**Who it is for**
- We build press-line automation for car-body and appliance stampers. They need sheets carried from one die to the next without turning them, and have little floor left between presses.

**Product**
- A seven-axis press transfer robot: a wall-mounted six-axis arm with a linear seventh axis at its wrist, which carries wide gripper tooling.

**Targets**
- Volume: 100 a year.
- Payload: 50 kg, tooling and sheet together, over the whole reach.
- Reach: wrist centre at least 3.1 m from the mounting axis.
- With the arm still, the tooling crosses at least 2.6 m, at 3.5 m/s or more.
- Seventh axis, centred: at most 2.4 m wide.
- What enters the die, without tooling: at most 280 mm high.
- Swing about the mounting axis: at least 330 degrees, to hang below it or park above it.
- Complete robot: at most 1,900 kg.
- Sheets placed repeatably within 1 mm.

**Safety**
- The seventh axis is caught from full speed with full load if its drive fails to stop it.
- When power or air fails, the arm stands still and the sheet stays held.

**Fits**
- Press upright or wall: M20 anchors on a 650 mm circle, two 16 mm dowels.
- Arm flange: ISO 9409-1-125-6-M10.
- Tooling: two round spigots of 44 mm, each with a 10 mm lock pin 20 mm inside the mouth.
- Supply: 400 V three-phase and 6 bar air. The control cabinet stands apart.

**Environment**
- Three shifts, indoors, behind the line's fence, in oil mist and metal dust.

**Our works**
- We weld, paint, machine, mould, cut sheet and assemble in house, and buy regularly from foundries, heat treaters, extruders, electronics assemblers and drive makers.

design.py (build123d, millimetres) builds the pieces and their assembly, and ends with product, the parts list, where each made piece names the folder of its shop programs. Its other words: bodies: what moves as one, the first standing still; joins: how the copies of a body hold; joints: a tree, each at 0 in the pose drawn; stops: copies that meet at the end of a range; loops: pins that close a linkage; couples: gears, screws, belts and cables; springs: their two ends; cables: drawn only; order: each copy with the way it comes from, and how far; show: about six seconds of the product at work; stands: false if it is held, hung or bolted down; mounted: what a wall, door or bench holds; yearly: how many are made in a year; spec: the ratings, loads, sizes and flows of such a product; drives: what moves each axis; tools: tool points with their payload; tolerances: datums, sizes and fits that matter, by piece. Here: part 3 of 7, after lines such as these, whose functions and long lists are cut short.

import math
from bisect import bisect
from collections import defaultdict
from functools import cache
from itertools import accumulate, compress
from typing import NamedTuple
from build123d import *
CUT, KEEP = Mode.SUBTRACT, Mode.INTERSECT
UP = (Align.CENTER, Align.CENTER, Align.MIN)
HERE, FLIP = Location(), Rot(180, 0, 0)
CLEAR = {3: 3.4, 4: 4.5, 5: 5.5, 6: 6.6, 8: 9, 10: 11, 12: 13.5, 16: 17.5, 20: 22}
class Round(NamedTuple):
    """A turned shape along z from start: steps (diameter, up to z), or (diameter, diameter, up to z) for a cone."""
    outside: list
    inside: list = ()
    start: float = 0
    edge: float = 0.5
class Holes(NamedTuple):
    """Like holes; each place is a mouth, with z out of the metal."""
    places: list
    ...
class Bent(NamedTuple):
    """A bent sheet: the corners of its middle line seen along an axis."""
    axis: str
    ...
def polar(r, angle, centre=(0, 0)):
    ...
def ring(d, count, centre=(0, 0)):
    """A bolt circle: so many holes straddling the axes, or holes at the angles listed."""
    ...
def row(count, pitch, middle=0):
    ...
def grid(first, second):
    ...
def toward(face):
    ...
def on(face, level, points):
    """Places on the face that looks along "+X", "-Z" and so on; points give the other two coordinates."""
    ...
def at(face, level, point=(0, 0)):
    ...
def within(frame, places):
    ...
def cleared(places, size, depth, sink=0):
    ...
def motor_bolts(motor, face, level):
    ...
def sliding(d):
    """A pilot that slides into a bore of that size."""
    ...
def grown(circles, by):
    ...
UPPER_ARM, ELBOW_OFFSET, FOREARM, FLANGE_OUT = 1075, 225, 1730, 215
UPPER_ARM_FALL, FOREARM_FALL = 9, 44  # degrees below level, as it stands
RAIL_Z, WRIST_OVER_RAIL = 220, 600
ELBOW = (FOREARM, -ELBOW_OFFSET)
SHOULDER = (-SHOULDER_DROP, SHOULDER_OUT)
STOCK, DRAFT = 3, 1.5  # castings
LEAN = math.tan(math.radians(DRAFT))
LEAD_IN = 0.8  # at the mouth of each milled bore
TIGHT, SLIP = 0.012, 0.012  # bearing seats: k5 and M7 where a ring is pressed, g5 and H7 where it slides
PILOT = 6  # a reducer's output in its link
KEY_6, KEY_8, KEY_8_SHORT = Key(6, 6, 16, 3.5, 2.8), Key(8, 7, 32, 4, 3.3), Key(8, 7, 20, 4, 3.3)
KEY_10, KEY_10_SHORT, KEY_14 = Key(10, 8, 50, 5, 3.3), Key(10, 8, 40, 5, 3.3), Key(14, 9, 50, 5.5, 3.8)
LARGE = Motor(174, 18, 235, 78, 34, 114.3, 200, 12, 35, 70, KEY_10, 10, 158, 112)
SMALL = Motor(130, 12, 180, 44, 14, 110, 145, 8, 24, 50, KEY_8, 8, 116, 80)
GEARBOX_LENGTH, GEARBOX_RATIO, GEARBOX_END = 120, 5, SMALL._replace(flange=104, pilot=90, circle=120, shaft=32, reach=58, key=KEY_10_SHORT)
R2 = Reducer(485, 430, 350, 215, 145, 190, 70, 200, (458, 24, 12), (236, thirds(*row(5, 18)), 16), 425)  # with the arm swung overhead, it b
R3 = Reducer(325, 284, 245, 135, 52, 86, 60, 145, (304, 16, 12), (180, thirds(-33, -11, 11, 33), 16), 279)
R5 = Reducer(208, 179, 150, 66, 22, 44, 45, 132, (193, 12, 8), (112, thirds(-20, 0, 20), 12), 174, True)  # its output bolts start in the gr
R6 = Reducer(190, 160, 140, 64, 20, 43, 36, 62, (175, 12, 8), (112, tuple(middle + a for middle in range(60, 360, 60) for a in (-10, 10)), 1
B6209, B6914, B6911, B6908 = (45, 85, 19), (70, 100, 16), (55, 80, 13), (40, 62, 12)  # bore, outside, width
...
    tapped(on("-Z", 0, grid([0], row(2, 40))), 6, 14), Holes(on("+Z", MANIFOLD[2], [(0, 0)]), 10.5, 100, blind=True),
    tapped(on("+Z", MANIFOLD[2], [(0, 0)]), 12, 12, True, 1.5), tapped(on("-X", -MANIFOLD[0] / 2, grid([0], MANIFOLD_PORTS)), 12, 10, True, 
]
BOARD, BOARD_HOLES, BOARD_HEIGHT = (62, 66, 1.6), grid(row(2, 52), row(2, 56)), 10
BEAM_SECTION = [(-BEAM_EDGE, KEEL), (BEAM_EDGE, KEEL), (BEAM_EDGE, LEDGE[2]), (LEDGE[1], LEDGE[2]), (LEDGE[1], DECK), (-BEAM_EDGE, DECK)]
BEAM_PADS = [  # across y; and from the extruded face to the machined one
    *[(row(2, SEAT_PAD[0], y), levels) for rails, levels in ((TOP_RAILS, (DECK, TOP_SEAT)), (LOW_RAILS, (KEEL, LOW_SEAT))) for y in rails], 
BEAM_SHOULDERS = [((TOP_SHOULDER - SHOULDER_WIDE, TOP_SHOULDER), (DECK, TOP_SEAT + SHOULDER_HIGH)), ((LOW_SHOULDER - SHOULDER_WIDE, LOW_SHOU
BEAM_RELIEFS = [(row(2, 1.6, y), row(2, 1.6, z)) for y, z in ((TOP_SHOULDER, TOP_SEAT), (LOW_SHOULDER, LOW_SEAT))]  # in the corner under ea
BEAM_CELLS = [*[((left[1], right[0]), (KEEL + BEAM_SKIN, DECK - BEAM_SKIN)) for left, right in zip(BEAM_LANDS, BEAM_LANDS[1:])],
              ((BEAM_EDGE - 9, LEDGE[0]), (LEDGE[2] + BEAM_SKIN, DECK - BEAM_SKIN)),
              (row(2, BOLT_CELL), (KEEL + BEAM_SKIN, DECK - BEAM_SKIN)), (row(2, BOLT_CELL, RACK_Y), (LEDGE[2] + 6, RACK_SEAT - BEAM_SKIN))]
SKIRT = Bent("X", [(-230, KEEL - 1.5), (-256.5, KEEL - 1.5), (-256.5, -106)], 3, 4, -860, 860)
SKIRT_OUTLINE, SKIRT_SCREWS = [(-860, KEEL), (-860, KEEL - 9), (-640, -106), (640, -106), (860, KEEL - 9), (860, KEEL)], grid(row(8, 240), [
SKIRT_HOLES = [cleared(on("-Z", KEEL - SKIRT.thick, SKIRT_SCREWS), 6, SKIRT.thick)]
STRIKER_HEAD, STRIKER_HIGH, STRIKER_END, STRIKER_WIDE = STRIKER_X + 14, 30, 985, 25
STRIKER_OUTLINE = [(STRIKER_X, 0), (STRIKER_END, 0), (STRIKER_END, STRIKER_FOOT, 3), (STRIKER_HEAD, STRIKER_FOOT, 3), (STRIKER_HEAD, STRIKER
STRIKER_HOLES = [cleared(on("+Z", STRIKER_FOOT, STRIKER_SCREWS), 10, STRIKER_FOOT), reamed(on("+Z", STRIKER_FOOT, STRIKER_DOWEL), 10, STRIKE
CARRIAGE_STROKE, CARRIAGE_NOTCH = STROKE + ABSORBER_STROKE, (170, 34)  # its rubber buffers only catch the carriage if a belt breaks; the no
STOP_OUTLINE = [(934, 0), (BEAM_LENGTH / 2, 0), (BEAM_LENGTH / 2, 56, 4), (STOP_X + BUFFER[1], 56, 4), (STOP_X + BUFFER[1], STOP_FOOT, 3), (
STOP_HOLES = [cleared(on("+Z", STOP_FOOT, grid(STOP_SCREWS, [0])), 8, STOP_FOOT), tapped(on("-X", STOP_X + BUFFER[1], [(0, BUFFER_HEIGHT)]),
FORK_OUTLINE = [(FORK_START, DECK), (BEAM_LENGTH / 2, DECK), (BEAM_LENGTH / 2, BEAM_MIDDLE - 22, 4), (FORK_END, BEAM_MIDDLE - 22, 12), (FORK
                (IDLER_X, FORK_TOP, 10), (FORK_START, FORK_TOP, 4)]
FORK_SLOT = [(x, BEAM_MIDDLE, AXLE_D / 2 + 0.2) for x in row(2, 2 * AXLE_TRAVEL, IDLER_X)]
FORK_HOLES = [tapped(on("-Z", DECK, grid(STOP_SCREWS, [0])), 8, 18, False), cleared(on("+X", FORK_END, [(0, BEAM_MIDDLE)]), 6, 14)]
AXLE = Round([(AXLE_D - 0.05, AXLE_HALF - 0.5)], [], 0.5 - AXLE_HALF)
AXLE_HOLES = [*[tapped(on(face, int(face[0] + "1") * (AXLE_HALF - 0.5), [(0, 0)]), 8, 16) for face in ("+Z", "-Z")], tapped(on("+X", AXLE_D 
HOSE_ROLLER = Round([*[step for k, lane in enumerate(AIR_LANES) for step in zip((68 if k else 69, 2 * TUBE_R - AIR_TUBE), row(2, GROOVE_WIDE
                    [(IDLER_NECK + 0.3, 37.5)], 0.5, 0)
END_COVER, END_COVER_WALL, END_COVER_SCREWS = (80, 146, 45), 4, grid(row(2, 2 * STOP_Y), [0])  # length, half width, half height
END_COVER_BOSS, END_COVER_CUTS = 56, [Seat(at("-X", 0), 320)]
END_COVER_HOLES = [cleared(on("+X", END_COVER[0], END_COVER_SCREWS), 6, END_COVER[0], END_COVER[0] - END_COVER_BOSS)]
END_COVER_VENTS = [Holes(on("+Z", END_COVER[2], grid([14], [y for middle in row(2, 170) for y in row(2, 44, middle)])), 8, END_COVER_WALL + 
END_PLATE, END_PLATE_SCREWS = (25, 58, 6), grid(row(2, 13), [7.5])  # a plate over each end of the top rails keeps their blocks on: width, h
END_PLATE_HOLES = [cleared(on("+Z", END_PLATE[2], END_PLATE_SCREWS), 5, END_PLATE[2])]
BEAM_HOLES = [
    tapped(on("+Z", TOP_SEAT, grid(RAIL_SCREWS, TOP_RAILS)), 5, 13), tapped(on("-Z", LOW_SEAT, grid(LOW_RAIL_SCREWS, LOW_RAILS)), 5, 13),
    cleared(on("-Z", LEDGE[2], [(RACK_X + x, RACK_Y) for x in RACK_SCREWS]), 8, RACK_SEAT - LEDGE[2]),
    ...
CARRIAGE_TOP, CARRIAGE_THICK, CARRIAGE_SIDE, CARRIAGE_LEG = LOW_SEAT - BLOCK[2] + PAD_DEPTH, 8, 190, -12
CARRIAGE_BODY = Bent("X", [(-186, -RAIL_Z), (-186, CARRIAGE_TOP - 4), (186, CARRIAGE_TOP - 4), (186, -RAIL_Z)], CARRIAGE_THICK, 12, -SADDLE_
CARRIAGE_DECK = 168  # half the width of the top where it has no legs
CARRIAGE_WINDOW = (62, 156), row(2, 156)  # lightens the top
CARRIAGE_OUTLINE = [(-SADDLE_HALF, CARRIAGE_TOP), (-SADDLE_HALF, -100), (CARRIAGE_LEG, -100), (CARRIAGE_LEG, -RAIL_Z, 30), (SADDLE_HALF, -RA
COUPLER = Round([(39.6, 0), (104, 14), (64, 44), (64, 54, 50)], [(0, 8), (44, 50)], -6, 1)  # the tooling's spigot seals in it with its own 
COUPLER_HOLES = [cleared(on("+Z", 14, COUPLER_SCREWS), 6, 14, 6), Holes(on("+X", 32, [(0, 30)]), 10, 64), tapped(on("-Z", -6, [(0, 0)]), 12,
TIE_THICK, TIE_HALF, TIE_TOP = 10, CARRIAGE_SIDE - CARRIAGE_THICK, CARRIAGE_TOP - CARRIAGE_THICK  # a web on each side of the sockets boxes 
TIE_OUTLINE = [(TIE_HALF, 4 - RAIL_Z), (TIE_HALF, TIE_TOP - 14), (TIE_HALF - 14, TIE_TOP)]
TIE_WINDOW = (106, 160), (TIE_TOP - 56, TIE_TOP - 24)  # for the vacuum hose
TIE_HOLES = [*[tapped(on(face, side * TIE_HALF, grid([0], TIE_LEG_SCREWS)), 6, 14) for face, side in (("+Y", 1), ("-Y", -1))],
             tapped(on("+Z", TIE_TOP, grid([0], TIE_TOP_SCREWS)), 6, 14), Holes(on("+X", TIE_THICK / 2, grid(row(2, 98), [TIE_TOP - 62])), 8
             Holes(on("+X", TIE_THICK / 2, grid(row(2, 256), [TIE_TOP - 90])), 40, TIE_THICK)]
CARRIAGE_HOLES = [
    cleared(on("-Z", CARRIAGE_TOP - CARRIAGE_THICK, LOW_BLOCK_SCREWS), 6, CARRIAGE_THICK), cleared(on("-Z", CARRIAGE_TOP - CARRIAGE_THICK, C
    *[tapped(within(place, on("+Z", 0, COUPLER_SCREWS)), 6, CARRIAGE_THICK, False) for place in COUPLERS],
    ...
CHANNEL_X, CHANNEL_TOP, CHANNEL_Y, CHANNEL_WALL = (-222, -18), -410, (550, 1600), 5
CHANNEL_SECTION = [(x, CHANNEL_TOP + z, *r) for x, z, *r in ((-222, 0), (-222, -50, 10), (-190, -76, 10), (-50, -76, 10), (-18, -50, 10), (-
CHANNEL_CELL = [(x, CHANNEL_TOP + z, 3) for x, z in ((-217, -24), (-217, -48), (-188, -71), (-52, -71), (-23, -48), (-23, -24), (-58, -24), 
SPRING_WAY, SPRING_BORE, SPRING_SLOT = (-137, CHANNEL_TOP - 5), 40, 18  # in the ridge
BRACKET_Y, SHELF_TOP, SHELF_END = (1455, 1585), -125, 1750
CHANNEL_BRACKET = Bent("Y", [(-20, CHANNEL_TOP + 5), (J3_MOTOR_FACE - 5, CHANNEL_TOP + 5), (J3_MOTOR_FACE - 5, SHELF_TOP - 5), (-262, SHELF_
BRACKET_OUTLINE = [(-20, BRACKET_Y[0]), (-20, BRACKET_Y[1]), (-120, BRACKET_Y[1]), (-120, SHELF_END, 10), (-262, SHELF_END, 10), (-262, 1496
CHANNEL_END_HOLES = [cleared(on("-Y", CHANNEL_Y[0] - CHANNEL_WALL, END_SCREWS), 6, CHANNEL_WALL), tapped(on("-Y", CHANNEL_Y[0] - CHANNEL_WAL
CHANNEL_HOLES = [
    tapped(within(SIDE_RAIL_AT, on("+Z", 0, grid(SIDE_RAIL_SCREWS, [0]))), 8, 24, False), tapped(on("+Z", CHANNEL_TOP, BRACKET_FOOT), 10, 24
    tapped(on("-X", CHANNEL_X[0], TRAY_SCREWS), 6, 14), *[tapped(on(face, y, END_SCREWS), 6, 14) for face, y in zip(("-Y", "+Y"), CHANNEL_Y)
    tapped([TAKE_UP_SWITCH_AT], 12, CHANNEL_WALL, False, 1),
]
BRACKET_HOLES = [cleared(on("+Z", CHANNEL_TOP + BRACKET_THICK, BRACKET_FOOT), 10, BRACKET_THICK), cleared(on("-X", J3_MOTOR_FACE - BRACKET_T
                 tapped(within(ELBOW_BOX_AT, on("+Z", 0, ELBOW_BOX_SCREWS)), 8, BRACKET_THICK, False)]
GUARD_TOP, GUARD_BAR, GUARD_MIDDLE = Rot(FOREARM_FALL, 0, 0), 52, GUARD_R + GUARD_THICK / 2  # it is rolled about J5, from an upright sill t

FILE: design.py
GUARD_CORNER = -GUARD_MIDDLE, GUARD_MIDDLE * math.tan(math.radians(45 - FOREARM_FALL / 2))
GUARD = Bent("X", [(-GUARD_MIDDLE, -GUARD_BAR), GUARD_CORNER, polar(GUARD_CORNER[1] + GUARD_BAR, FOREARM_FALL, GUARD_CORNER)], GUARD_THICK, GUARD_R, -38, 118)
GUARD_WINDOW, GUARD_REVEAL = (-10, 92), 12  # across x, and how far it runs into sill and bar
GUARD_EAR = [(GUARD.high - 2, 2), (166, 2, 8), (176, 22, 10), (150, 40, 10), (138, GUARD_BAR, 4), (GUARD.high - 2, GUARD_BAR)]
GUARD_HOLES = [cleared(on("-Y", -GUARD_R - GUARD_THICK, GUARD_SCREWS), 6, GUARD_THICK)]


# ---------------------------------------------------------------- sketches and features


def outline(corners):
    """A sketch through corners (u, v), or (u, v, radius) where one is rounded."""
    with BuildSketch() as sketch:
        Polygon(*[corner[:2] for corner in corners], align=None)
        for u, v, *radius in corners:
            if radius:
                fillet(sketch.vertices().sort_by_distance((u, v))[0], *radius)
    return sketch.face()


def oblong(u, v, radius=0):
    """A rectangle between the two values of u and of v."""
    return outline([(a, b, radius) if radius else (a, b) for a, b in ((u[0], v[0]), (u[1], v[0]), (u[1], v[1]), (u[0], v[1]))])


def disc(radius, centre=(0, 0)):
    with BuildSketch() as sketch:
        with Locations(centre):
            Circle(radius)
    return sketch.face()


def octagon(flats):
    with BuildSketch() as sketch:
        RegularPolygon(flats / 2, 8, major_radius=False, rotation=22.5)
    return sketch.face()


def wrap(circles):
    """The outline of a band round circles (u, v, radius), listed anticlockwise."""
    pairs = list(zip(circles, [*circles[1:], circles[0]]))
    normals = [math.degrees(math.atan2(b[1] - a[1], b[0] - a[0]) - math.acos((a[2] - b[2]) / math.dist(a[:2], b[:2]))) for a, b in pairs]
    with BuildSketch() as sketch:
        with BuildLine():
            for (a, b), before, after in zip(pairs, [normals[-1], *normals], normals):
                ThreePointArc(*[polar(a[2], before + (after - before) % 360 * k / 2, a) for k in range(3)])
                Line(polar(a[2], after, a), polar(b[2], after, b))
        make_face()
    return sketch.face()


def flat_at(axis, level):
    return {"X": Plane.YZ.offset(level), "Y": Plane.XZ.offset(-level), "Z": Plane.XY.offset(level)}[axis]


def slab(sketch, axis, low, high, mode=Mode.ADD):
    """Extrudes a sketch along an axis; the sketch's u and v are the other two coordinates."""
    return extrude(flat_at(axis, low) * sketch, high - low, dir=toward("+" + axis), mode=mode)


def profile(shape):
    """Corners (radius, z) round the section of a turned shape, with its square edges broken."""
    def side(steps):
        lows = [shape.start, *[step[-1] for step in steps]]
        return [p for low, (*d, top) in zip(lows, steps) for p in ((d[0] / 2, low), (d[-1] / 2, top))]

    end = shape.outside[-1][-1]
    bore = list(shape.inside) if shape.inside and shape.inside[-1][-1] == end else [*shape.inside, (0, end)]
    points = [Vector(p) for p in dict.fromkeys(side(shape.outside) + side(bore)[::-1])]
    corners = []
    for before, point, after in zip([points[-1], *points], points, [*points[1:], points[0]]):
        legs = before - point, after - point
        if shape.edge and point.X and legs[1].normalized().cross(legs[0].normalized()).Z > 0.999 and min(leg.length for leg in legs) > max(2.1 * shape.edge, 1.3):
            corners += [point + leg.normalized() * shape.edge for leg in legs]
        else:
            corners.append(point)
    return [(p.X, p.Y) for p in corners]


def turn(shape, place=HERE, mode=Mode.ADD, angle=360):
    """Revolves a turned shape, or corners (radius, z), about a place's z."""
    sketch = outline(profile(shape) if isinstance(shape, Round) else shape)
    return revolve(place * Plane.XZ.location * sketch, place.z_axis, angle, mode=mode)


def tap_drill(holes):
    return round(holes.d - holes.pitch + 0.01, 1) if holes.d < 14 else holes.d - holes.pitch


def first_drill(holes):
    return tap_drill(holes) if holes.pitch else round(holes.d - (0.2 if holes.d < 13 else 0.5), 1) if holes.ream else holes.d


def drilled_depth(holes):
    """To the end of the full diameter: a blind thread has two pitches of drilled hole under it."""
    return holes.depth + 2 * holes.pitch * holes.blind


def drill(tables):
    for holes in tables:
        r, point = holes.d / 2, first_drill(holes) / 2
        mouth = [(holes.sink[0] / 2, 0), (holes.sink[0] / 2, -holes.sink[1]), (r, -holes.sink[1])] if holes.sink else [(r, 0)]
        floor = [(point, -holes.depth), (point, -drilled_depth(holes)), (0, -drilled_depth(holes) - 0.6 * point)] if holes.blind else [(0, -holes.depth)]
        with BuildPart() as hole:
            turn(list(dict.fromkeys([(0, 0), *mouth, (r, -holes.depth), *floor])))
        with Locations(*holes.places):
            add(hole.part, mode=CUT)


def machine(seats):
    for seat in seats:
        r = seat.d / 2
        if seat.depth:
            turn([(0, -seat.depth), (r, -seat.depth), *([(r, -LEAD_IN), (r + LEAD_IN, 0)] if seat.lead_in else [(r, 0)]), (0, 0)], seat.at, CUT)
        else:
            turn([(0, 0), (r, 0), (r, seat.rise), (0, seat.rise)], seat.at, CUT)


def bend(sheet):
    """Extrudes a bent sheet's section."""
    line = [Vector(p) for p in sheet.path]
    lefts = [Vector(0, 0, 1).cross(b - a).normalized() for a, b in zip(line, line[1:])]
    sides = []
    for side in (1, -1):
        sides.append([])
        for point, before, after in zip(line, [lefts[0], *lefts], [*lefts, lefts[-1]]):
            corner, turning = point + (before + after) * (side * sheet.thick / 2 / (1 + before.dot(after))), before.cross(after).Z
            sides[-1].append((corner.X, corner.Y, sheet.radius + sheet.thick * (side * turning < 0)) if abs(turning) > 0.01 else (corner.X, corner.Y))
    slab(outline(sides[0] + sides[1][::-1]), sheet.axis, sheet.low, sheet.high)


def key_seat(key, d, z):
    """In a shaft of diameter d, on +x."""
    slab(wrap([(0, z + side * (key.long - key.wide) / 2, key.wide / 2) for side in (-1, 1)]), "X", d / 2 - key.shaft, d / 2 + 1, CUT)


def keyway(key, d, low, high):
    slab(oblong((0, d / 2 + key.hub), row(2, key.wide)), "Z", low, high, CUT)


def half_tooth(radius, thick, r, pressure=20):
    """Half the angle, in degrees, that an involute tooth takes up at r."""
    involute = [math.tan(a) - a for a in (math.radians(pressure), math.acos(min(radius * math.cos(math.radians(pressure)) / r, 1)))]
    return math.degrees(thick / 2 / radius + involute[0] - involute[1])


def cut_teeth(teeth, low=None, high=None):
    root, top = teeth.radius - 1.25 * teeth.module, teeth.tip / 2 + 0.1
    base = max(teeth.radius * math.cos(math.radians(20)), root + 0.1 * teeth.module)
    flank = [polar(r, 180 / teeth.count - half_tooth(teeth.radius, math.pi * teeth.module / 2 - teeth.lash, r)) for r in (root, base, (base + teeth.radius) / 2 + teeth.module / 4, top)]
    with BuildSketch() as gap:
        with BuildLine():
            for side in (1, -1):
                points = [(u, side * v) for u, v in flank]
                Line(*points[:2])
                ThreePointArc(*points[1:])
            for r, (u, v) in ((root, flank[0]), (top, flank[-1])):
                ThreePointArc((u, v), (r, 0), (u, -v))
        make_face()
    with BuildPart() as cutter:
        slab(gap.face(), "Z", teeth.z0 if low is None else low, teeth.z1 if high is None else high)
    with PolarLocations(0, teeth.count, 180 / teeth.count):
        add(cutter.part, mode=CUT)


def spline_bore(teeth):
    """Corners of the broached hole that takes a splined shaft."""
    radii = [teeth.radius + share * teeth.module for share in (-1.1, 0, 0.4, 0.8, 1.2)]
    flank = [(r, half_tooth(teeth.radius, math.pi * teeth.module / 2 + teeth.lash * 2 / 3, r)) for r in radii]
    return [polar(r, 360 * k / teeth.count + side * a) for k in range(teeth.count) for side in (-1, 1) for r, a in flank[::-side]]


def on_cone(gear, height, share=1):
    """Radius and z of a point that stands so high over the pitch cone, at a share of the way from apex to heel."""
    r = gear.module * gear.count / 2
    return share * (r + height / math.sqrt(2)), share * (r - height / math.sqrt(2))


def toe_share(gear):
    return 1 - gear.face * math.sqrt(2) / (gear.module * gear.count)


def mitre_blank(gear, shank, bore=()):
    (toe, front), (tip, crown) = on_cone(gear, 0.8 * gear.module, toe_share(gear)), on_cone(gear, 0.8 * gear.module)
    (dish, floor), (heel, root) = on_cone(gear, -1.5 * gear.module, toe_share(gear)), on_cone(gear, -1.35 * gear.module)
    outside = [(2 * toe, 2 * tip, crown), (2 * tip, 2 * heel, root), (2 * heel, gear.back), *shank]
    return Round(outside, [(2 * toe - 1, 2 * dish - 1, floor), *bore], front, 0.4)


def mitre_flank(gear):
    """Half of a gap at the heel, as (across, height over the pitch cone): three points of its round root, then two more of its flank."""
    radius = gear.module * gear.count / math.sqrt(2)
    flank = []
    for height in (-0.62 * gear.module, 0.1 * gear.module, 0.9 * gear.module):
        angle = 180 / gear.count / math.sqrt(2) - half_tooth(radius, math.pi * gear.module / 2 - gear.lash, radius + height, 25)
        along, across = polar(radius + height, angle)
        flank.append((across, along - radius))
    across, height = flank[0]
    r = across / math.cos(math.radians(15))
    centre = 0, height + r * math.sin(math.radians(15))
    return [polar(r, -90, centre), polar(r, -52.5, centre), *flank]


def cut_mitre_teeth(gear):
    sections = []
    for share in (toe_share(gear) - 0.05, 1.05):
        r, z = on_cone(gear, 0, share)
        with BuildSketch(Plane((r, 0, z), (0, 1, 0), (1, 0, 1))) as gap:
            with BuildLine():
                right, left = ([(side * share * across, -share * height) for across, height in mitre_flank(gear)] for side in (1, -1))
                ThreePointArc(left[2], right[0], right[2])
                ThreePointArc(*right[2:])
                Line(right[-1], left[-1])
                ThreePointArc(*left[:1:-1])
            make_face()
        sections.append(gap.sketch.face())
    with BuildPart() as cutter:
        loft(sections, ruled=True)
    with PolarLocations(0, gear.count, 180 / gear.count):
        add(cutter.part, mode=CUT)


# ---------------------------------------------------------------- shapes that leave the sand


def lying(sketch, axis, low, high, pull="Z", parting=0, mode=Mode.ADD, draft=DRAFT):
    """A prism that lies in the parting; its ends lean in from there."""
    with BuildPart() as prism:
        slab(sketch, axis, low - 1, high + 1)
        box, along, up = prism.part.bounding_box(), toward("+" + axis), toward("+" + pull)
        reach = max(abs(corner.dot(up) - parting) for corner in (box.min, box.max)) + 1
        lean = math.tan(math.radians(draft)) * reach
        wedge = outline([(low, 0), (low + lean, -reach), (high - lean, -reach), (high, 0), (high - lean, reach), (low + lean, reach)])
        extrude(Plane(up * parting, along, along.cross(up)) * wedge, 2500, both=True, mode=KEEP)
    add(prism.part, mode=mode)


def standing(sketch, axis, foot, top, mode=Mode.ADD):
    """A boss along the pull, which narrows from foot to top."""
    face = flat_at(axis, foot) * sketch
    way = toward("+" + axis) * math.copysign(1, top - foot)
    extrude(face if face.normal_at().dot(way) > 0 else -face, abs(top - foot), taper=DRAFT, mode=mode)


def section(x, y0, y1, z0, z1, power, parting, slope):
    """A link's outline at x: widest at the parting, an ellipse at power 2 and nearly square at 6."""
    y, half, edges = (y0 + y1) / 2, (y1 - y0) / 2, []
    for high in (z1 - parting, z0 - parting):
        lean = slope * abs(high)
        turns = [k * math.pi / 400 for k in range(401)]
        rise = [abs(math.sin(t)) ** (2 / power) if 0 < k < 400 else 0 for k, t in enumerate(turns)]
        fine = [Vector(x, y + (half - lean * r) * math.copysign(abs(math.cos(t)) ** (2 / power), math.cos(t)), parting + high * r) for t, r in zip(turns, rise)]
        run = [0, *accumulate((b - a).length for a, b in zip(fine, fine[1:]))]
        spots = [(bisect(run, s := run[-1] * k / 12) - 1, s) for k in range(1, 12)]
        points = [fine[0], *(fine[i] + (fine[i + 1] - fine[i]) * ((s - run[i]) / (run[i + 1] - run[i])) for i, s in spots), fine[-1]]
        ways = [Vector(0, -lean, way * high).normalized() * (run[-1] / 12) for way in (1, -1)]
        edges.append(Edge.make_spline(points, ways, parameters=list(range(13)), scale=False))
    return Wire(edges)


def evened(rows, first, last, count=16):
    """Rows at even steps, on curves that pass through the given ones and never overshoot them."""
    rates = [[(v - u) / (b[0] - a[0]) for u, v in zip(a, b)] for a, b in zip(rows, rows[1:])]
    slopes = [rates[0], *([2 * p * q / (p + q) if p * q > 0 else 0 for p, q in zip(a, b)] for a, b in zip(rates, rates[1:])), rates[-1]]
    for x in row(count, (last - first) / (count - 1), (first + last) / 2):
        k = min(max(bisect([r[0] for r in rows], x) - 1, 0), len(rows) - 2)
        h = rows[k + 1][0] - rows[k][0]
        t = (x - rows[k][0]) / h
        ends = list(zip(rows[k], rows[k + 1], slopes[k], slopes[k + 1]))
        yield ([(1 + 2 * t) * (1 - t) ** 2 * a + t * (1 - t) ** 2 * h * p + t * t * (3 - 2 * t) * b + t * t * (t - 1) * h * q for a, b, p, q in ends],
               [6 * t * (1 - t) * (b - a) / h + (1 - t) * (1 - 3 * t) * p + t * (3 * t - 2) * q for a, b, p, q in ends])


def flowing(rows, parting, wall=0, ends=None, plane=Plane.XY):
    """Lofts a link along the plane's x through rows (x, y from and to, z from and to, power); with a wall, the room in it."""
    sections = []
    for (x, *sides, power), (_, *slopes, _) in evened(rows, *(ends or (rows[0][0], rows[-1][0]))):
        inner = [side + way * wall * math.hypot(1, slope) for side, slope, way in zip(sides, slopes, (1, -1, 1, -1))]
        sections.append(plane * section(x, *inner, power, parting, LEAN * math.hypot(1, max(map(abs, slopes[:2])))))
    add(Solid.make_loft(sections))


def casting(outside, room, seats, holes):
    with BuildPart() as piece:
        add(outside)
        add(room, mode=CUT)
        machine(seats)
        drill(holes)
    return piece.part


# ---------------------------------------------------------------- base, turret and J2


@cache
def base_outside():
    with BuildPart() as body:
        standing(disc(BASE_D / 2), "Z", -STOCK, BASE_FOOT)
        turn(BASE_DRUM)
        standing(oblong(row(2, BOX_SIZE + 6), (BOX_Y - BOX_SIZE / 2 - 3, -220), 16), "Z", -STOCK, BOX_TOP)
        with BuildPart(mode=Mode.PRIVATE) as rib:
            slab(outline(BASE_RIB), "Y", -12, 12)
            standing(oblong((200, 400), (-10, 10)), "Z", 0, BASE_TOP, KEEP)
        with Locations(*[Rot(0, 0, angle) for angle in BASE_RIBS]):
            add(rib.part)
    return body.part


@cache
def base_room():
    window = BOX_SIZE - 2 * BOX_RIM
    with BuildPart() as room:
        turn(BASE_ROOM)
        standing(outline(ring(540, 8)), "Z", -STOCK, -40)  # the core's print
        standing(oblong(row(2, window), row(2, window, BOX_Y), 14), "Z", -STOCK, BOX_TOP + 1)
        standing(oblong(row(2, window - 40), (BOX_Y, -200), 10), "Z", -STOCK, BOX_DUCT)
    return room.part


@cache
def make_base():
    return casting(base_outside(), base_room(), BASE_CUTS, BASE_HOLES + BASE_TOOLING)


@cache
def make_connector_plate():
    with BuildPart() as plate:
        slab(oblong(row(2, BOX_SIZE), row(2, BOX_SIZE, BOX_Y), 13), "Z", BOX_TOP, PLATE_FACE)
        drill(PLATE_HOLES)
    return plate.part


@cache
def make_cable_tube():
    with BuildPart() as tube:
        turn(CABLE_TUBE)
    return tube.part


@cache
def make_j1_wheel():
    with BuildPart() as wheel:
        turn(J1_WHEEL)
        cut_teeth(J1_TEETH)
        drill(J1_WHEEL_HOLES)
    return wheel.part


def pinion(blank, teeth, motor):
    with BuildPart() as gear:
        turn(blank)
        cut_teeth(teeth)
        keyway(motor.key, motor.shaft, 0, teeth.z1)
    return gear.part


@cache
def make_large_pinion():
    return pinion(LARGE_PINION, LARGE_PINION_TEETH, LARGE)


def cheek_and_barrel(low, high, wall=0):
    """One loft along x, from the cheek's outline to the barrel's; with a wall, the room in it."""
    sections = []
    for x in row(16, (high - low) / 15, (low + high) / 2):
        t = min(max((x + wall - CHEEK_FLANK[0]) / (CHEEK_FLANK[1] - CHEEK_FLANK[0]), 0), 1)
        circles = [[u + (v - u) * t * t * (3 - 2 * t) for u, v in zip(*pair)] for pair in zip(BARREL_CHEEK, BARREL_WEB)]
        sections.append(flat_at("X", x) * wrap(grown(circles, -wall)))
    loft(sections)


@cache
def turret_outside():
    parted = dict(parting=TURRET_PARTING)
    with BuildPart() as body:
        cheek_and_barrel(CHEEK_FACE - 1, R2_SEAT - 6)
        lying(wrap(grown(BARREL_CHEEK, 20)), "X", CHEEK_FACE, R2_SEAT + 20, mode=KEEP, **parted)
        turn(DISC)
        standing(wrap([(0, 0, 76), (*J1_MOTOR, 120)]), "Z", DISC_FACE - 4, J1_MOTOR_FACE + STOCK)
        lying(wrap(GEAR_CASE), "X", GEAR_FACE - BARREL_STOCK, GEAR_FLOOR + 22, **parted)
        lying(wrap(BARREL_END), "X", R2_SEAT - R2_RIM_THICK, R2_SEAT + BARREL_STOCK, **parted)
        lying(disc(ANCHOR_R, ANCHOR), "X", 236, ANCHOR_FACE + STOCK + 2, **parted)
        extrude(flat_at("Z", TURRET_PARTING) * outline(ANCHOR_WEB), ANCHOR_WEB_THICK / 2, both=True, taper=DRAFT)
        for foot in JUNCTION_FEET:
            lying(disc(17, foot), "Y", 340, JUNCTION_SEAT, **parted)
        for x, y, top in RIM_BOSSES:
            standing(disc(17, (x, y)), "Z", top - 40, top)
        standing(oblong(*PLATE_PAD, 4), "Z", DISC_FACE - 4, DISC_FACE + PLATE_PAD_HIGH)
    return body.part


@cache
def turret_room():
    """Three rooms: J1's gears in the disc, J2's in their case, and the dry barrel."""
    parted = dict(parting=TURRET_PARTING)
    with BuildPart() as room:
        cheek_and_barrel(CHEEK_FACE + BARREL_WALL + 6, R2_SEAT - 24, BARREL_WALL)
        slab(wrap(FOOT_ROOM), "X", R2_SEAT - R2_RIM_THICK + DISC_WALL, R2_SEAT - 24)
        slab(disc(R2_RIM - 8, SHOULDER), "X", J2_COVER_AT.position.X - 17, R2_SEAT, CUT)
        slab(wrap(grown(GEAR_CASE, -3)), "X", GEAR_FACE, GEAR_FLOOR + BARREL_WALL, CUT)
        slab(disc(DISC_R - 3), "Z", TURRET_BACK, DISC_FACE - 3, CUT)
        lying(disc(R2.spigot / 2 - STOCK, SHOULDER), "X", R2_SEAT - 30, R2_SEAT + 50, **parted)
        slab(disc(R2.spigot / 2 - STOCK, SHOULDER), "X", J2_COVER_AT.position.X + STOCK, R2_SEAT)
        slab(disc(J2_LEDGE / 2, SHOULDER), "X", R2_SEAT - R2_RIM_THICK, R2_SEAT)
        lying(wrap(grown(GEAR_CASE, -GEAR_RIM)), "X", GEAR_FACE - 50, GEAR_FACE, **parted)
        slab(wrap(grown(GEAR_CASE, -GEAR_RIM)), "X", GEAR_FACE - 20, GEAR_FLOOR)
        slab(disc(64, SHOULDER), "X", J2_BEARING_FACE - STOCK, J2_SEAL_BACK + 6, CUT)
        turn(DISC_ROOM)
        turn(ANCHOR_ROOM, at("+X", 0, ANCHOR))
        for bolt in within(J1_MOTOR_AT, motor_bolts(LARGE, "-Z", 0)):
            turn(Round([(28, 0)], [], -MOTOR_BOSS, 0), bolt, CUT)
    return room.part

@cache
def make_turret():
    return casting(turret_outside(), turret_room(), TURRET_DATUMS + TURRET_CUTS, TURRET_HOLES + TURRET_TOOLING)


@cache
def make_j2_shaft():
    with BuildPart() as shaft:
        turn(J2_SHAFT)
        cut_teeth(J2_SPLINE)
        key_seat(KEY_14, 50, J2_KEY_Z)
    return shaft.part


@cache
def make_j2_wheel():
    with BuildPart() as wheel:
        turn(J2_WHEEL)
        cut_teeth(J2_TEETH)
        keyway(KEY_14, 50, 0, J2_TEETH.z1)
        drill(J2_WHEEL_HOLES)
    return wheel.part


@cache
def gear_cover_outside():
    with BuildPart() as body:
        for face in (GEAR_FACE + STOCK, GEAR_FACE - COVER_FLANGE):
            standing(wrap(grown(GEAR_CASE, 3)), "X", COVER_PARTING, face)
        loft([flat_at("X", GEAR_FACE - rise) * wrap(grown(CROWN_OUTLINE, -inset)) for inset, rise in COVER_CROWN])
        for centre, r in COVER_PADS:
            standing(disc(r, centre), "X", GEAR_FACE - 8, GEAR_FACE - COVER_THICK - STOCK)
        for centre in (SHOULDER, J2_MOTOR, *COVER_NIPPLES):
            standing(disc(COVER_DIMPLE[0], centre), "X", GEAR_FACE + STOCK, GEAR_FACE - COVER_DIMPLE[1], CUT)
    return body.part


@cache
def make_gear_cover():
    with BuildPart() as cover:
        add(gear_cover_outside())
        machine(COVER_CUTS)
        drill(COVER_HOLES)
    return cover.part


@cache
def make_j2_bath_cover():
    with BuildPart() as cover:
        slab(disc(sliding(R2.spigot) / 2), "Z", 0, J2_COVER_THICK)
        o_ring_groove(J2_COVER_RING, HERE)
        machine(J2_COVER_CUTS)
        drill(J2_COVER_HOLES)
    return cover.part


def turned_and_drilled(shape, holes=()):
    with BuildPart() as piece:
        turn(shape)
        drill(holes)
    return piece.part


@cache
def make_bearing_cap():
    return turned_and_drilled(BEARING_CAP, BEARING_CAP_HOLES)


# ---------------------------------------------------------------- upper arm and balancer


@cache
def upper_arm_outside():
    with BuildPart() as body:
        flowing(ARM_ROWS, ARM_PARTING)
        for (x, r, high, _, _), reducer in ((SHOULDER_HUB, R2), (ELBOW_HUB, R3)):
            seat, dish = reducer.output / 2 - STOCK, reducer.o_ring / 2 - 12
            turn([(0, PILOT + 2), (dish, PILOT + 2), (dish + 2, PILOT - STOCK), (seat - 1, PILOT - STOCK), (seat, -STOCK), (r - 1.5, -STOCK, 3), (r, ARM_PARTING),
                  (r - 2.5, high + STOCK, 3), (0, high + STOCK)], Pos(x, 0))
    return body.part


@cache
def upper_arm_room():
    with BuildPart() as room:
        flowing(ARM_ROWS, ARM_PARTING, ARM_WALL, (SHOULDER_HUB[3] + 4, UPPER_ARM - ELBOW_HUB[3] - 4))
        for x, r, high, mouth, lip in (SHOULDER_HUB, ELBOW_HUB):
            turn([(0, HUB_FLOOR), (r - ARM_WALL - 2, HUB_FLOOR, 6), (r - ARM_WALL - 2, high - lip, 3), (mouth, high - lip), (mouth - 2, high + 30), (0, high + 30)], Pos(x, 0))
    return room.part


@cache
def make_upper_arm():
    return casting(upper_arm_outside(), upper_arm_room(), ARM_CUTS, ARM_HOLES + ARM_TOOLING)


@cache
def make_crank_plate():
    with BuildPart() as plate:
        slab(disc(CRANK_PLATE / 2), "Z", SHOULDER_HUB[2], CRANK_FACE)
        drill(CRANK_HOLES)
    return plate.part


@cache
def make_elbow_cap():
    return turned_and_drilled(ELBOW_CAP, ELBOW_CAP_HOLES)


@cache
def make_crank_pin():
    return turned_and_drilled(CRANK_PIN, CRANK_PIN_HOLES)


@cache
def make_anchor_pin():
    return turned_and_drilled(ANCHOR_PIN, ANCHOR_PIN_HOLES)


# ---------------------------------------------------------------- elbow and the wrist's drives

ALONG_FOREARM = Plane((0, 0, 0), (0, 1, 0), (1, 0, 0))


def both_sides(half):
    """A sketch from its right half's corners."""
    return outline(half + [(-u, *rest) for u, *rest in half[::-1] if u])


def elbow_steps(wall=0):
    for low, high, wide, shoulder, flat, top, radius in ELBOW_STEPS:
        r = max(radius - wall, 5)
        half = [(0, wall - 52), (wide - 40 - wall / 2, wall - 50), (wide - wall, 10 + 0.3 * wall, 8), (wide - wall, shoulder - 0.4 * wall, r), (flat - 0.4 * wall, top - wall - flat * LEAN, r), (0, top - wall)]
        lying(both_sides(half), "Y", low + wall, high - wall, "X")


@cache
def elbow_outside():
    with BuildPart() as body:
        flowing(ELBOW_ROWS, 0, plane=ALONG_FOREARM)
        elbow_steps()
        lying(both_sides(ELBOW_GABLE), "Y", *ELBOW_GABLE_Y, "X")
        lying(disc(FOREARM_FLANGE_R), "Y", ELBOW_FRONT - STOCK - 2.5, ELBOW_FRONT + 36, "X")
        lying(wrap(CHAMBER), "Y", CHAMBER_FLOOR - 24, ELBOW_BACK + STOCK + 2.8, "X", draft=1)
        turn([(0, J3_MOTOR_FACE - STOCK), (124, J3_MOTOR_FACE - STOCK), (125, -76), (ELBOW_BARREL - 2, -75, 10), (ELBOW_BARREL, 0), (ELBOW_BARREL - 1.5, R3_SEAT + STOCK), (0, R3_SEAT + STOCK)],
             at("+X", 0, ELBOW))
        standing(disc(CHANNEL_PAD_R, CHANNEL_PAD), "X", -30, J3_MOTOR_FACE - STOCK)
        for end in ELBOW_RIB_ENDS:
            standing(oblong(*ELBOW_RIB, 6), "X", 0, end)
        for x, y, top in TOP_BOSSES:
            lying(wrap([(math.copysign(0.5, -x), y, 18), (x, y, 16)]) if x else disc(18, (0, y)), "Z", 100, top, "X")
    return body.part


@cache
def elbow_room():
    """Three rooms: the dry body with the tube shafts, the J3 reducer's barrel, and the J4 gears' chamber."""
    with BuildPart() as room:
        flowing(ELBOW_ROWS, 0, ELBOW_WALL, (ELBOW_FRONT + 30, CHAMBER_FLOOR - 26), ALONG_FOREARM)
        elbow_steps(ELBOW_WALL)
        slab(disc(ELBOW_BARREL + 10, ELBOW), "X", -100, 100, CUT)
        slab(disc(CHANNEL_PAD_R - 8, CHANNEL_PAD), "X", J3_MOTOR_FACE, J3_MOTOR_FACE + 36, CUT)
        lying(disc(FOREARM_PILOT / 2 - STOCK), "Y", ELBOW_FRONT - 50, ELBOW_FRONT + 40, "X")
        standing(disc(R3.spigot / 2 - STOCK, ELBOW), "X", J3_MOTOR_FACE + MOTOR_BOSS, 110)
        lying(wrap(grown(CHAMBER, -CHAMBER_RIM)), "Y", ELBOW_BACK - 10, ELBOW_BACK + 45, "X")
        slab(wrap(grown(CHAMBER, -CHAMBER_RIM)), "Y", CHAMBER_FLOOR, ELBOW_BACK + 20)
        slab(disc(62), "Y", CHAMBER_FLOOR - 1, CHAMBER_FLOOR + 4 + STOCK, CUT)
    return room.part


@cache
def make_elbow_housing():
    return casting(elbow_outside(), elbow_room(), ELBOW_CUTS, ELBOW_HOLES + ELBOW_TOOLING)


@cache
def make_j4_pinion():
    return pinion(J4_PINION, J4_PINION_TEETH, SMALL)


@cache
def make_j4_wheel():
    with BuildPart() as wheel:
        turn(J4_WHEEL)
        cut_teeth(J4_TEETH)
        cut_teeth(J4_SPLINE, 0, SPLINE_LENGTH)
    return wheel.part


@cache
def make_gear_plate():
    with BuildPart() as plate:
        slab(wrap(GEAR_PLATE), "Y", ELBOW_BACK, PLATE_BACK)
        machine(GEAR_PLATE_CUTS)
        drill(GEAR_PLATE_HOLES)
    return plate.part


@cache
def make_belt_box():
    with BuildPart() as box:
        slab(outline(BELT_BOX), "Y", PLATE_BACK, BOX_BACK)
        slab(wrap(BELT_ROOM), "Y", PLATE_BACK, PLATE_BACK + BOX_CAVITY, CUT)
        machine(BELT_BOX_CUTS)
        drill(BELT_BOX_HOLES)
    return box.part


@cache
def make_motor_plate():
    wide, high, thick = MOTOR_PLATE
    with BuildPart() as plate:
        slab(oblong(row(2, wide), row(2, high), 15), "Z", 0, thick)
        for x, y in MOTOR_PLATE_SCREWS:
            slab(wrap([(x, v, CLEAR[8] / 2) for v in row(2, 2 * MOTOR_PLATE_TRAVEL, y)]), "Z", 0, thick, CUT)
        drill(MOTOR_PLATE_HOLES)
    return plate.part


@cache
def make_belt_hub():
    with BuildPart() as hub:
        turn(BELT_HUB)
        cut_teeth(J5_SPLINE, 0, SPLINE_LENGTH)
        key_seat(KEY_8_SHORT, B6911[0], BELT_HUB_KEY_Z)
    return hub.part


@cache
def make_motor_coupling():
    with BuildPart() as coupling:
        turn(COUPLING)
        cut_teeth(J6_SPLINE, 0, SPLINE_LENGTH)
        keyway(SMALL.key, SMALL.shaft, *COUPLING_KEYWAY)
        drill(COUPLING_HOLES)
    return coupling.part


# ---------------------------------------------------------------- forearm and wrist


@cache
def forearm_pad():
    with BuildPart() as pad:
        lying(oblong(row(2, FOREARM_PAD_WIDE), (-FOREARM_PAD_R - 1, -FOREARM_SEAT / 2 + 4)), "Z", *FOREARM_PAD_ENDS, "X")
        slab(disc(FOREARM_PAD_R), "Z", 0, FOREARM_LENGTH, KEEP)
    return pad.part


@cache
def make_forearm():
    with BuildPart() as forearm:
        turn(FOREARM_OUTSIDE + FOREARM_SPIGOT + FOREARM_INSIDE + FOREARM_BORE)
        add(forearm_pad())
        turn(FOREARM_BACK, mode=CUT)
        drill(FOREARM_HOLES)
    return forearm.part


@cache
def make_j4_bath_cover():
    return turned_and_drilled(J4_COVER)


def tube_blank(name):
    """z runs from the mouth of its front sleeve."""
    outside, bore, _, front, back = TUBES[name]
    end, steps = back - front - SLEEVE_LENGTH, []
    if name in STEADIES:
        _, (_, _, width), (seat, _, thick) = STEADIES[name]
        steps = [(outside - STEADY_RELIEF, STEADY_Y - front), (seat, STEADY_Y - front + width + thick)]
    return Round([*steps, (outside, end)], [(bore, end)], SLEEVE_LENGTH, 0)


def sleeve_blank(name):
    outside, bore, spline, *_ = TUBES[name]
    undercut = spline.tip + 0.4 * spline.module + 0.4
    return Round([(outside - STEADY_RELIEF, SLEEVE_LENGTH)], [(undercut, bore, SPLINE_LEAD_IN), (bore, SPLINE_DEPTH), (undercut, SLEEVE_LENGTH)], edge=0.3)


def tube_shaft(name):
    return turned_and_drilled(tube_blank(name))


def spline_sleeve(name):
    with BuildPart() as sleeve:
        turn(sleeve_blank(name))
        slab(outline(spline_bore(TUBES[name][2])), "Z", 0, SLEEVE_LENGTH, CUT)
    return sleeve.part


@cache
def make_outer_sleeve():
    return spline_sleeve("outer")


@cache
def make_middle_sleeve():
    return spline_sleeve("middle")


@cache
def make_inner_sleeve():
    return spline_sleeve("inner")


@cache
def make_outer_shaft():
    return tube_shaft("outer")


@cache
def make_middle_shaft():
    return tube_shaft("middle")


@cache
def make_inner_shaft():
    return tube_shaft("inner")


@cache
def wrist_outside():
    with BuildPart() as body:
        slab(outline(WRIST_ARM + [(x, -z, *r) for x, z, *r in WRIST_ARM[-2:0:-1]]), "Y", 60, CROSS)
        turn([(z, -x, *r) for x, z, *r in WRIST_ARM], CROSS_AT * Rot(0, 0, -90), angle=180)
        lying(disc(DRUM_R), "X", DOME_FACE - STOCK - 3, DRUM_FACE + STOCK + 3)
        lying(disc(CROSS_R, (CROSS, 0)), "X", DOME_FACE - STOCK - 2, BEVEL_CAP_FACE - 9)
        lying(disc(CROSS_BOSS, (CROSS, 0)), "X", 0, BEVEL_CAP_FACE + STOCK + 1)
        turn(NECK, at("+Y", 0))
        lying(disc(WRIST_FLANGE_R), "Y", WRIST_BACK.start + 0.5, J4_FACE + 5 + STOCK + 3)
        for centre in NECK_GUARD_SCREWS:
            standing(disc(11, centre), "Z", 45, NECK_GUARD_Z)
    return body.part


@cache
def wrist_room():
    with BuildPart() as room:
        slab(wrap(TRAIN_ROOM), "X", *TRAIN_WALLS)
        fillet(room.edges().filter_by(Axis.X, reverse=True), 3)
        lying(disc(R5.spigot / 2 - STOCK), "X", DOME_FACE - 35, DRUM_FACE + 35)
        lying(disc(CROSS_MOUTH / 2 - STOCK, (CROSS, 0)), "X", DOME_FACE - 35, 0)
        slab(disc(CROSS_CHAMBER / 2, (CROSS, 0)), "X", TRAIN_WALLS[1] - 5, BEVEL_BACK)
        lying(disc(B6204[1] / 2 - STOCK, (CROSS, 0)), "X", 0, BEVEL_CAP_FACE + 30)
        lying(disc(B3309[1] / 2 - 4), "Y", J4_FACE - B3309[2] + STOCK, J4_FACE + 40)
        slab(disc(NECK_CORE), "Y", CROSS, J4_FACE - B3309[2] + 2 * STOCK)
    return room.part


@cache
def make_wrist_housing():
    with BuildPart() as housing:
        add(casting(wrist_outside(), wrist_room(), WRIST_CUTS, WRIST_HOLES + WRIST_TOOLING))
        turn(WRIST_BACK, at("+Y", 0), CUT)
    return housing.part


@cache
def make_wrist_dome():
    return turned_and_drilled(DOME_OUTSIDE + DOME_CUP + DOME_BORE + DOME_INSIDE + DOME_SPIGOT, DOME_HOLES)

@cache
def make_cross_cap():
    return turned_and_drilled(CROSS_CAP, CROSS_CAP_HOLES)


@cache
def make_bevel_cap():
    return turned_and_drilled(BEVEL_CAP, BEVEL_CAP_HOLES)


def bevel_pinion(gear, shank, spline, bore=()):
    end = shank[-1][-1]
    with BuildPart() as piece:
        turn(mitre_blank(gear, shank, bore))
        cut_mitre_teeth(gear)
        cut_teeth(spline, end - SPLINE_LENGTH, end)
    return piece.part


@cache
def make_j5_bevel_pinion():
    return bevel_pinion(LARGE_BEVEL, J5_PINION_SHANK, J5_SPLINE, J5_PINION_BORE)


@cache
def make_j6_bevel_pinion():
    return bevel_pinion(SMALL_BEVEL, J6_PINION_SHANK, J6_SPLINE)


@cache
def make_cluster_gear():
    with BuildPart() as gear:
        turn(mitre_blank(LARGE_BEVEL, *CLUSTER))
        cut_mitre_teeth(LARGE_BEVEL)
        cut_teeth(CLUSTER_TEETH)
    return gear.part


@cache
def make_cross_bevel():
    with BuildPart() as gear:
        turn(mitre_blank(SMALL_BEVEL, *CROSS_BEVEL))
        cut_mitre_teeth(SMALL_BEVEL)
        keyway(KEY_6, B6204[0], 0, BEVEL_BACK)
    return gear.part


def wrist_shaft_blank(offset):
    """z runs to the left from its bevel's apex, which stands so far right of the middle."""
    seat, shoulder = B6204[0] + TIGHT, offset + J5_TRAIN_END if offset else LARGE_BEVEL.back - B6004[2]
    return Round([(seat, -mitre_blank(SMALL_BEVEL, *CROSS_BEVEL).inside[0][-1]), (SHAFT_BODY, shoulder), (seat, offset + TRAIN_END + B6004[2])], [], -BEVEL_BACK - B6204[2])


def wrist_shaft_keys(offset):
    return -BEVEL_KEY_Z, offset + SPUR_KEY_Z


def wrist_shaft(offset):
    with BuildPart() as shaft:
        turn(wrist_shaft_blank(offset))
        for z in wrist_shaft_keys(offset):
            key_seat(KEY_6, B6204[0], z)
    return shaft.part


@cache
def make_cross_shaft():
    return wrist_shaft(0)


@cache
def make_bend_shaft():
    return wrist_shaft(J6_OFFSET)


def wrist_spur(blank, teeth, keyed=0):
    with BuildPart() as gear:
        turn(blank)
        cut_teeth(teeth)
        if keyed:
            keyway(KEY_6, keyed, blank.start, blank.outside[-1][-1])
    return gear.part


@cache
def make_cross_pinion():
    return wrist_spur(CROSS_PINION, CROSS_TEETH, B6004[0])


@cache
def make_wrist_idler():
    return wrist_spur(WRIST_IDLER, WRIST_IDLER_TEETH)


@cache
def make_j5_wheel():
    return wrist_spur(J5_WHEEL, BEND_TEETH, J5_HUB)


@cache
def make_bend_wheel():
    return wrist_spur(BEND_WHEEL, BEND_TEETH, B6004[0])


@cache
def make_j6_bevel_gear():
    with BuildPart() as gear:
        turn(mitre_blank(SMALL_BEVEL, J6_BEVEL_SHANK))
        cut_mitre_teeth(SMALL_BEVEL)
        cut_teeth(J6_PINION_TEETH)
    return gear.part


def flatted(corners, place, axis, low, high):
    """A round that lies in the tilting body's parting, cut off with draft at two levels along an axis."""
    with BuildPart(mode=Mode.PRIVATE) as shape:
        turn(corners, place)
        lying(disc(200), axis, low, high, "Y", mode=KEEP)
    return shape.part


@cache
def tilt_outside():
    with BuildPart() as body:
        add(flatted(TILT_HEAD, at("+X", 0), "X", TILT_LEFT - STOCK - 2, TILT_RIGHT + STOCK + 1))
        add(flatted(TILT_DRUM, HERE, "X", TILT_FLAT, 200))
        add(flatted(TILT_FOOT, HERE, "Z", R6_SEAT - STOCK - 3, 0))
        for centre in GUARD_SCREWS:
            standing(disc(13, centre), "Y", -10, -GUARD_R)
    return body.part


@cache
def tilt_room():
    bevel = J6_OFFSET, 0
    with BuildPart() as room:
        slab(disc(TILT_R - 1 - TILT_WALL), "Z", J6_CEILING - STOCK - 2, -70)
        slab(oblong((-TILT_R, R5_FACE + TILT_WALL), row(2, 2 * TILT_R)), "Z", R6_SEAT, 0, CUT)
        slab(disc(B6008[1] / 2 + TILT_WALL + 2, bevel), "Z", R6_SEAT, 0, CUT)
        fillet(room.edges().filter_by(Axis.Z), 7)
        slab(disc(63), "Z", R6_SEAT, J6_CEILING - STOCK)
        lying(disc(R6.spigot / 2 - STOCK), "Z", R6_SEAT - 35, R6_SEAT + 20, "Y")
        turn(Round([(2 * TILT_CORE, -J6_BEARINGS[0]), (2 * TILT_CORE, 2 * BEVEL_ROOM, -BEVEL_ROOM), (2 * BEVEL_ROOM, 0)], [], R6_SEAT, 0), Pos(*bevel))
        lying(disc(BEVEL_ROOM + 2), "X", TILT_LEFT - 35, J6_OFFSET + BEVEL_BACK - 1, "Y")
        lying(disc(B6204[1] / 2 - STOCK), "X", J6_OFFSET, TILT_RIGHT + 30, "Y")
    return room.part


@cache
def make_tilting_body():
    return casting(tilt_outside(), tilt_room(), TILT_CUTS + J6_BEVEL_CUTS, TILT_HOLES)


@cache
def make_tool_flange():
    return turned_and_drilled(TOOL_FLANGE, TOOL_FLANGE_HOLES)


# ---------------------------------------------------------------- adapter, saddle and J7


@cache
def over_adapter():
    """All that lies over its slanted rim."""
    with BuildPart() as block:
        slab(both_sides([(130, -60), (130, 130 * LEAN), (0, 0)]), "X", -130, 130)
    return Pos(ADAPTER_OUTSIDE[0][0], 0, -ADAPTER_RIM) * Rot(0, ADAPTER_SLANT, 0) * Pos(-ADAPTER_OUTSIDE[0][0], 0) * block.part


@cache
def make_adapter():
    with BuildPart() as adapter:
        turn(ADAPTER_COLLAR + ADAPTER_OUTSIDE + ADAPTER_BORE + ADAPTER_INSIDE)
        add(over_adapter(), mode=CUT)
        drill(ADAPTER_HOLES + ADAPTER_TOOLING)
    return adapter.part


@cache
def make_stand():
    with BuildPart() as stand:
        turn(STAND_SPIGOTS[0] + STAND_OUTSIDE + STAND_SPIGOTS[1] + STAND_INSIDE)
        turn(STAND_BACK, mode=CUT)
        drill(STAND_HOLES)
    return stand.part


def block_pads(rails):
    size, corner = BLOCK_PAD
    return [oblong(row(2, size, x), row(2, size, y), corner) for x, y in grid(BLOCKS_X, rails)]


def absorber_pockets():
    return [(name, oblong(span, row(2, wide, y), BLOCK_PAD[1]), floor) for y in row(2, 2 * STOP_Y) for name, span, wide, floor in ABSORBER_POCKETS]


@cache
def make_saddle():
    with BuildPart() as saddle:
        slab(oblong(row(2, 2 * SADDLE_HALF), (SADDLE_FRONT, SADDLE_BACK), 8), "Z", SADDLE_UNDER, SADDLE_TOP)
        for pad in block_pads(TOP_RAILS):
            slab(pad, "Z", SADDLE_UNDER, SADDLE_UNDER + PAD_DEPTH, CUT)
        for _, pocket, floor in absorber_pockets():
            slab(pocket, "Z", SADDLE_UNDER, floor, CUT)
        drill(SADDLE_HOLES)
    return saddle.part


@cache
def make_absorber_holder():
    with BuildPart() as holder:
        slab(oblong(*HOLDER_EARS, 2), "X", *row(2, HOLDER_THICK))
        slab(disc(HOLDER_RING / 2, (0, ABSORBER_Z)), "X", *row(2, HOLDER_THICK))
        fillet(holder.edges().filter_by(Axis.X).filter_by_position(Axis.Y, *row(2, HOLDER_RING)), 2)
        drill(HOLDER_HOLES)
    return holder.part


@cache
def make_mesh_shim():
    with BuildPart() as shim:
        with BuildSketch(flat_at("Z", SADDLE_TOP)):
            add([oblong(CASE_ENDS, (FOOT_FRONT, SADDLE_BACK), 2), oblong(*SHIM_TAB, 4)])
            add([wrap([(x, y, SHIM_SLOT / 2), (x, SADDLE_BACK + 1, SHIM_SLOT / 2)]) for x, y in FOOT_SCREWS + FOOT_DOWELS], mode=CUT)
        extrude(amount=MESH_SHIM)
    return shim.part


@cache
def make_drive_case():
    with BuildPart() as case:
        slab(wrap(DRIVE_CASE), "Y", CASE_FRONT, CASE_BACK)
        slab(oblong(*CASE_FOOT), "Y", FOOT_FRONT, CASE_FRONT)
        slab(wrap(DRIVE_ROOM), "Y", CASE_FLOOR, CASE_BACK, CUT)
        machine(CASE_CUTS)
        drill(CASE_HOLES)
    return case.part


@cache
def make_drive_lid():
    with BuildPart() as lid:
        slab(wrap(DRIVE_CASE), "Y", CASE_BACK, LID_BACK)
        machine(LID_CUTS)
        drill(LID_HOLES)
    return lid.part


@cache
def make_j7_wheel():
    with BuildPart() as wheel:
        turn(J7_WHEEL)
        cut_teeth(J7_TEETH)
        drill(J7_WHEEL_HOLES)
    return wheel.part


@cache
def make_j7_pinion():
    return pinion(J7_PINION, J7_PINION_TEETH, GEARBOX_END)


@cache
def make_pinion_cap():
    return turned_and_drilled(PINION_CAP, PINION_CAP_HOLES)


@cache
def make_valve_bracket():
    with BuildPart() as bracket:
        bend(VALVE_BRACKET)
        slab(outline(VALVE_BRACKET_OUTLINE), "Y", -200, -100, KEEP)
        drill(VALVE_BRACKET_HOLES)
    return bracket.part


@cache
def make_manifold():
    with BuildPart() as block:
        Box(*MANIFOLD, align=UP)
        drill(MANIFOLD_HOLES)
    return block.part


@cache
def make_valve_board():
    with BuildPart() as board:
        Box(*BOARD, align=UP)
        drill([Holes(on("+Z", BOARD[2], BOARD_HOLES), 3.2, BOARD[2])])
    return board.part


@cache
def make_belt_block():
    with BuildPart() as block:
        Box(*BELT_CLAMP, BELT_BLOCK, align=UP)
        drill(BELT_BLOCK_HOLES)
    return block.part


# ---------------------------------------------------------------- beam and carriage


@cache
def make_beam():
    with BuildPart() as beam:
        slab(outline(BEAM_SECTION), "X", *row(2, BEAM_LENGTH))
        for pad in BEAM_PADS + BEAM_SHOULDERS:
            slab(oblong(*pad), "X", *row(2, BEAM_LENGTH))
        for hollow in [*[oblong(*cell, 3) for cell in BEAM_CELLS], *[oblong(*corner) for corner in BEAM_RELIEFS]]:
            slab(hollow, "X", *row(2, BEAM_LENGTH), CUT)
        drill(BEAM_HOLES)
    return beam.part


@cache
def make_rack():
    module = J7_TEETH.module
    with BuildPart() as gap:
        halves = [(RACK_PITCH / 4 + J7_TEETH.lash / 2 + height * math.tan(math.radians(20)), RACK_SIZE - module + height) for height in (-1.25 * module, module)]
        slab(outline([*halves, *[(-u, v) for u, v in halves[::-1]]]), "Y", *row(2, RACK_SIZE))
    with BuildPart() as rack:
        Box(RACK_LENGTH, RACK_SIZE, RACK_SIZE, align=UP)
        with GridLocations(RACK_PITCH, 0, RACK_TEETH, 1):
            add(gap.part, mode=CUT)
        drill(RACK_HOLES)
    return rack.part


@cache
def make_skirt():
    with BuildPart() as skirt:
        bend(SKIRT)
        slab(outline(SKIRT_OUTLINE), "Y", -300, -200, KEEP)
        drill(SKIRT_HOLES)
    return skirt.part


@cache
def make_stop():
    with BuildPart() as stop:
        slab(outline(STOP_OUTLINE), "Y", *row(2, STOP_THICK))
        drill(STOP_HOLES)
    return stop.part


@cache
def make_striker():
    with BuildPart() as striker:
        slab(outline(STRIKER_OUTLINE), "Y", *row(2, STRIKER_WIDE))
        drill(STRIKER_HOLES)
    return striker.part


@cache
def make_end_plate():
    with BuildPart() as plate:
        slab(oblong(row(2, END_PLATE[0]), (0, END_PLATE[1]), 3), "Z", 0, END_PLATE[2])
        drill(END_PLATE_HOLES)
    return plate.part


@cache
def make_pulley_fork():
    with BuildPart() as fork:
        slab(outline(FORK_OUTLINE), "Y", *row(2, STOP_THICK))
        slab(wrap(FORK_SLOT), "Y", *row(2, STOP_THICK), CUT)
        drill(FORK_HOLES)
    return fork.part


@cache
def make_axle():
    return turned_and_drilled(AXLE, AXLE_HOLES)


@cache
def make_hose_roller():
    return turned_and_drilled(HOSE_ROLLER)

def end_cover_form(wall):
    length, wide, high = (size - wall for size in END_COVER)
    with BuildPart() as form:
        slab(outline([(-STOCK, -high), (length, -high + length * LEAN, high - 5), (length, high - length * LEAN, high - 5), (-STOCK, high)]), "Y", -wide, wide)
        slab(outline([(-STOCK, -wide), (length + 1, -wide + length * LEAN), (length + 1, wide - length * LEAN), (-STOCK, wide)]), "Z", -high - 1, high + 1, KEEP)
        fillet([edge for face in (form.faces().sort_by(Axis.Y)[k] for k in (0, -1)) for edge in face.edges() if edge.center().X > 0], 10 - wall)
    return form.part


@cache
def end_cover_outside():
    return end_cover_form(0)


@cache
def end_cover_room():
    with BuildPart() as room:
        add(end_cover_form(END_COVER_WALL))
        for y, z in END_COVER_SCREWS:
            standing(wrap([(y, z, 11), (y * 1.2, z, 11)]), "X", END_COVER[0], -STOCK - 1, CUT)
        standing(oblong(row(2, 220), row(2, 76), 6), "X", -STOCK, -STOCK - 25)
    return room.part


@cache
def make_end_cover():
    return casting(end_cover_outside(), end_cover_room(), END_COVER_CUTS, END_COVER_HOLES + END_COVER_VENTS)


@cache
def make_carriage():
    with BuildPart() as carriage:
        bend(CARRIAGE_BODY)
        slab(outline(CARRIAGE_OUTLINE), "Y", -200, 200, KEEP)
        for side in (1, -1):
            slab(oblong((-SADDLE_HALF, CARRIAGE_LEG), (side * CARRIAGE_DECK, side * 200)), "Z", -RAIL_Z, CARRIAGE_TOP, CUT)
            slab(oblong((side * CARRIAGE_NOTCH[0], side * (SADDLE_HALF + 5)), row(2, CARRIAGE_NOTCH[1]), 2), "Z", CARRIAGE_TOP - CARRIAGE_THICK, CARRIAGE_TOP, CUT)
        slab(oblong(*CARRIAGE_WINDOW, 12), "Z", CARRIAGE_TOP - CARRIAGE_THICK, CARRIAGE_TOP, CUT)
        for pad in block_pads(LOW_RAILS):
            slab(pad, "Z", CARRIAGE_TOP - PAD_DEPTH, CARRIAGE_TOP, CUT)
        drill(CARRIAGE_HOLES)
    return carriage.part


@cache
def make_carriage_tie():
    with BuildPart() as tie:
        slab(outline(TIE_OUTLINE + [(-u, v) for u, v in TIE_OUTLINE[::-1]]), "X", *row(2, TIE_THICK))
        for side in (1, -1):
            slab(oblong([side * y for y in TIE_WINDOW[0]], TIE_WINDOW[1], 12), "X", *row(2, TIE_THICK), CUT)
        drill(TIE_HOLES)
    return tie.part


@cache
def make_tool_coupling():
    return turned_and_drilled(COUPLER, COUPLER_HOLES)


# ---------------------------------------------------------------- hose channel and clamps


def channel_section():
    x, z = SPRING_WAY
    with BuildSketch() as sketch:
        add(outline(CHANNEL_SECTION))
        add([disc(SPRING_BORE / 2, SPRING_WAY), oblong(row(2, SPRING_SLOT, x), (z, z + SPRING_BORE))], mode=CUT)
    return sketch.face()


@cache
def make_channel():
    with BuildPart() as channel:
        slab(channel_section(), "Y", *CHANNEL_Y)
        slab(outline(CHANNEL_CELL), "Y", *CHANNEL_Y, CUT)
        drill(CHANNEL_HOLES)
    return channel.part


@cache
def make_channel_end():
    with BuildPart() as plate:
        slab(outline(CHANNEL_SECTION), "Y", CHANNEL_Y[0] - CHANNEL_WALL, CHANNEL_Y[0])
        drill(CHANNEL_END_HOLES)
    return plate.part


@cache
def make_channel_bracket():
    with BuildPart() as bracket:
        bend(CHANNEL_BRACKET)
        slab(outline(BRACKET_OUTLINE), "Z", CHANNEL_TOP, SHELF_TOP, KEEP)
        drill(BRACKET_HOLES)
    return bracket.part
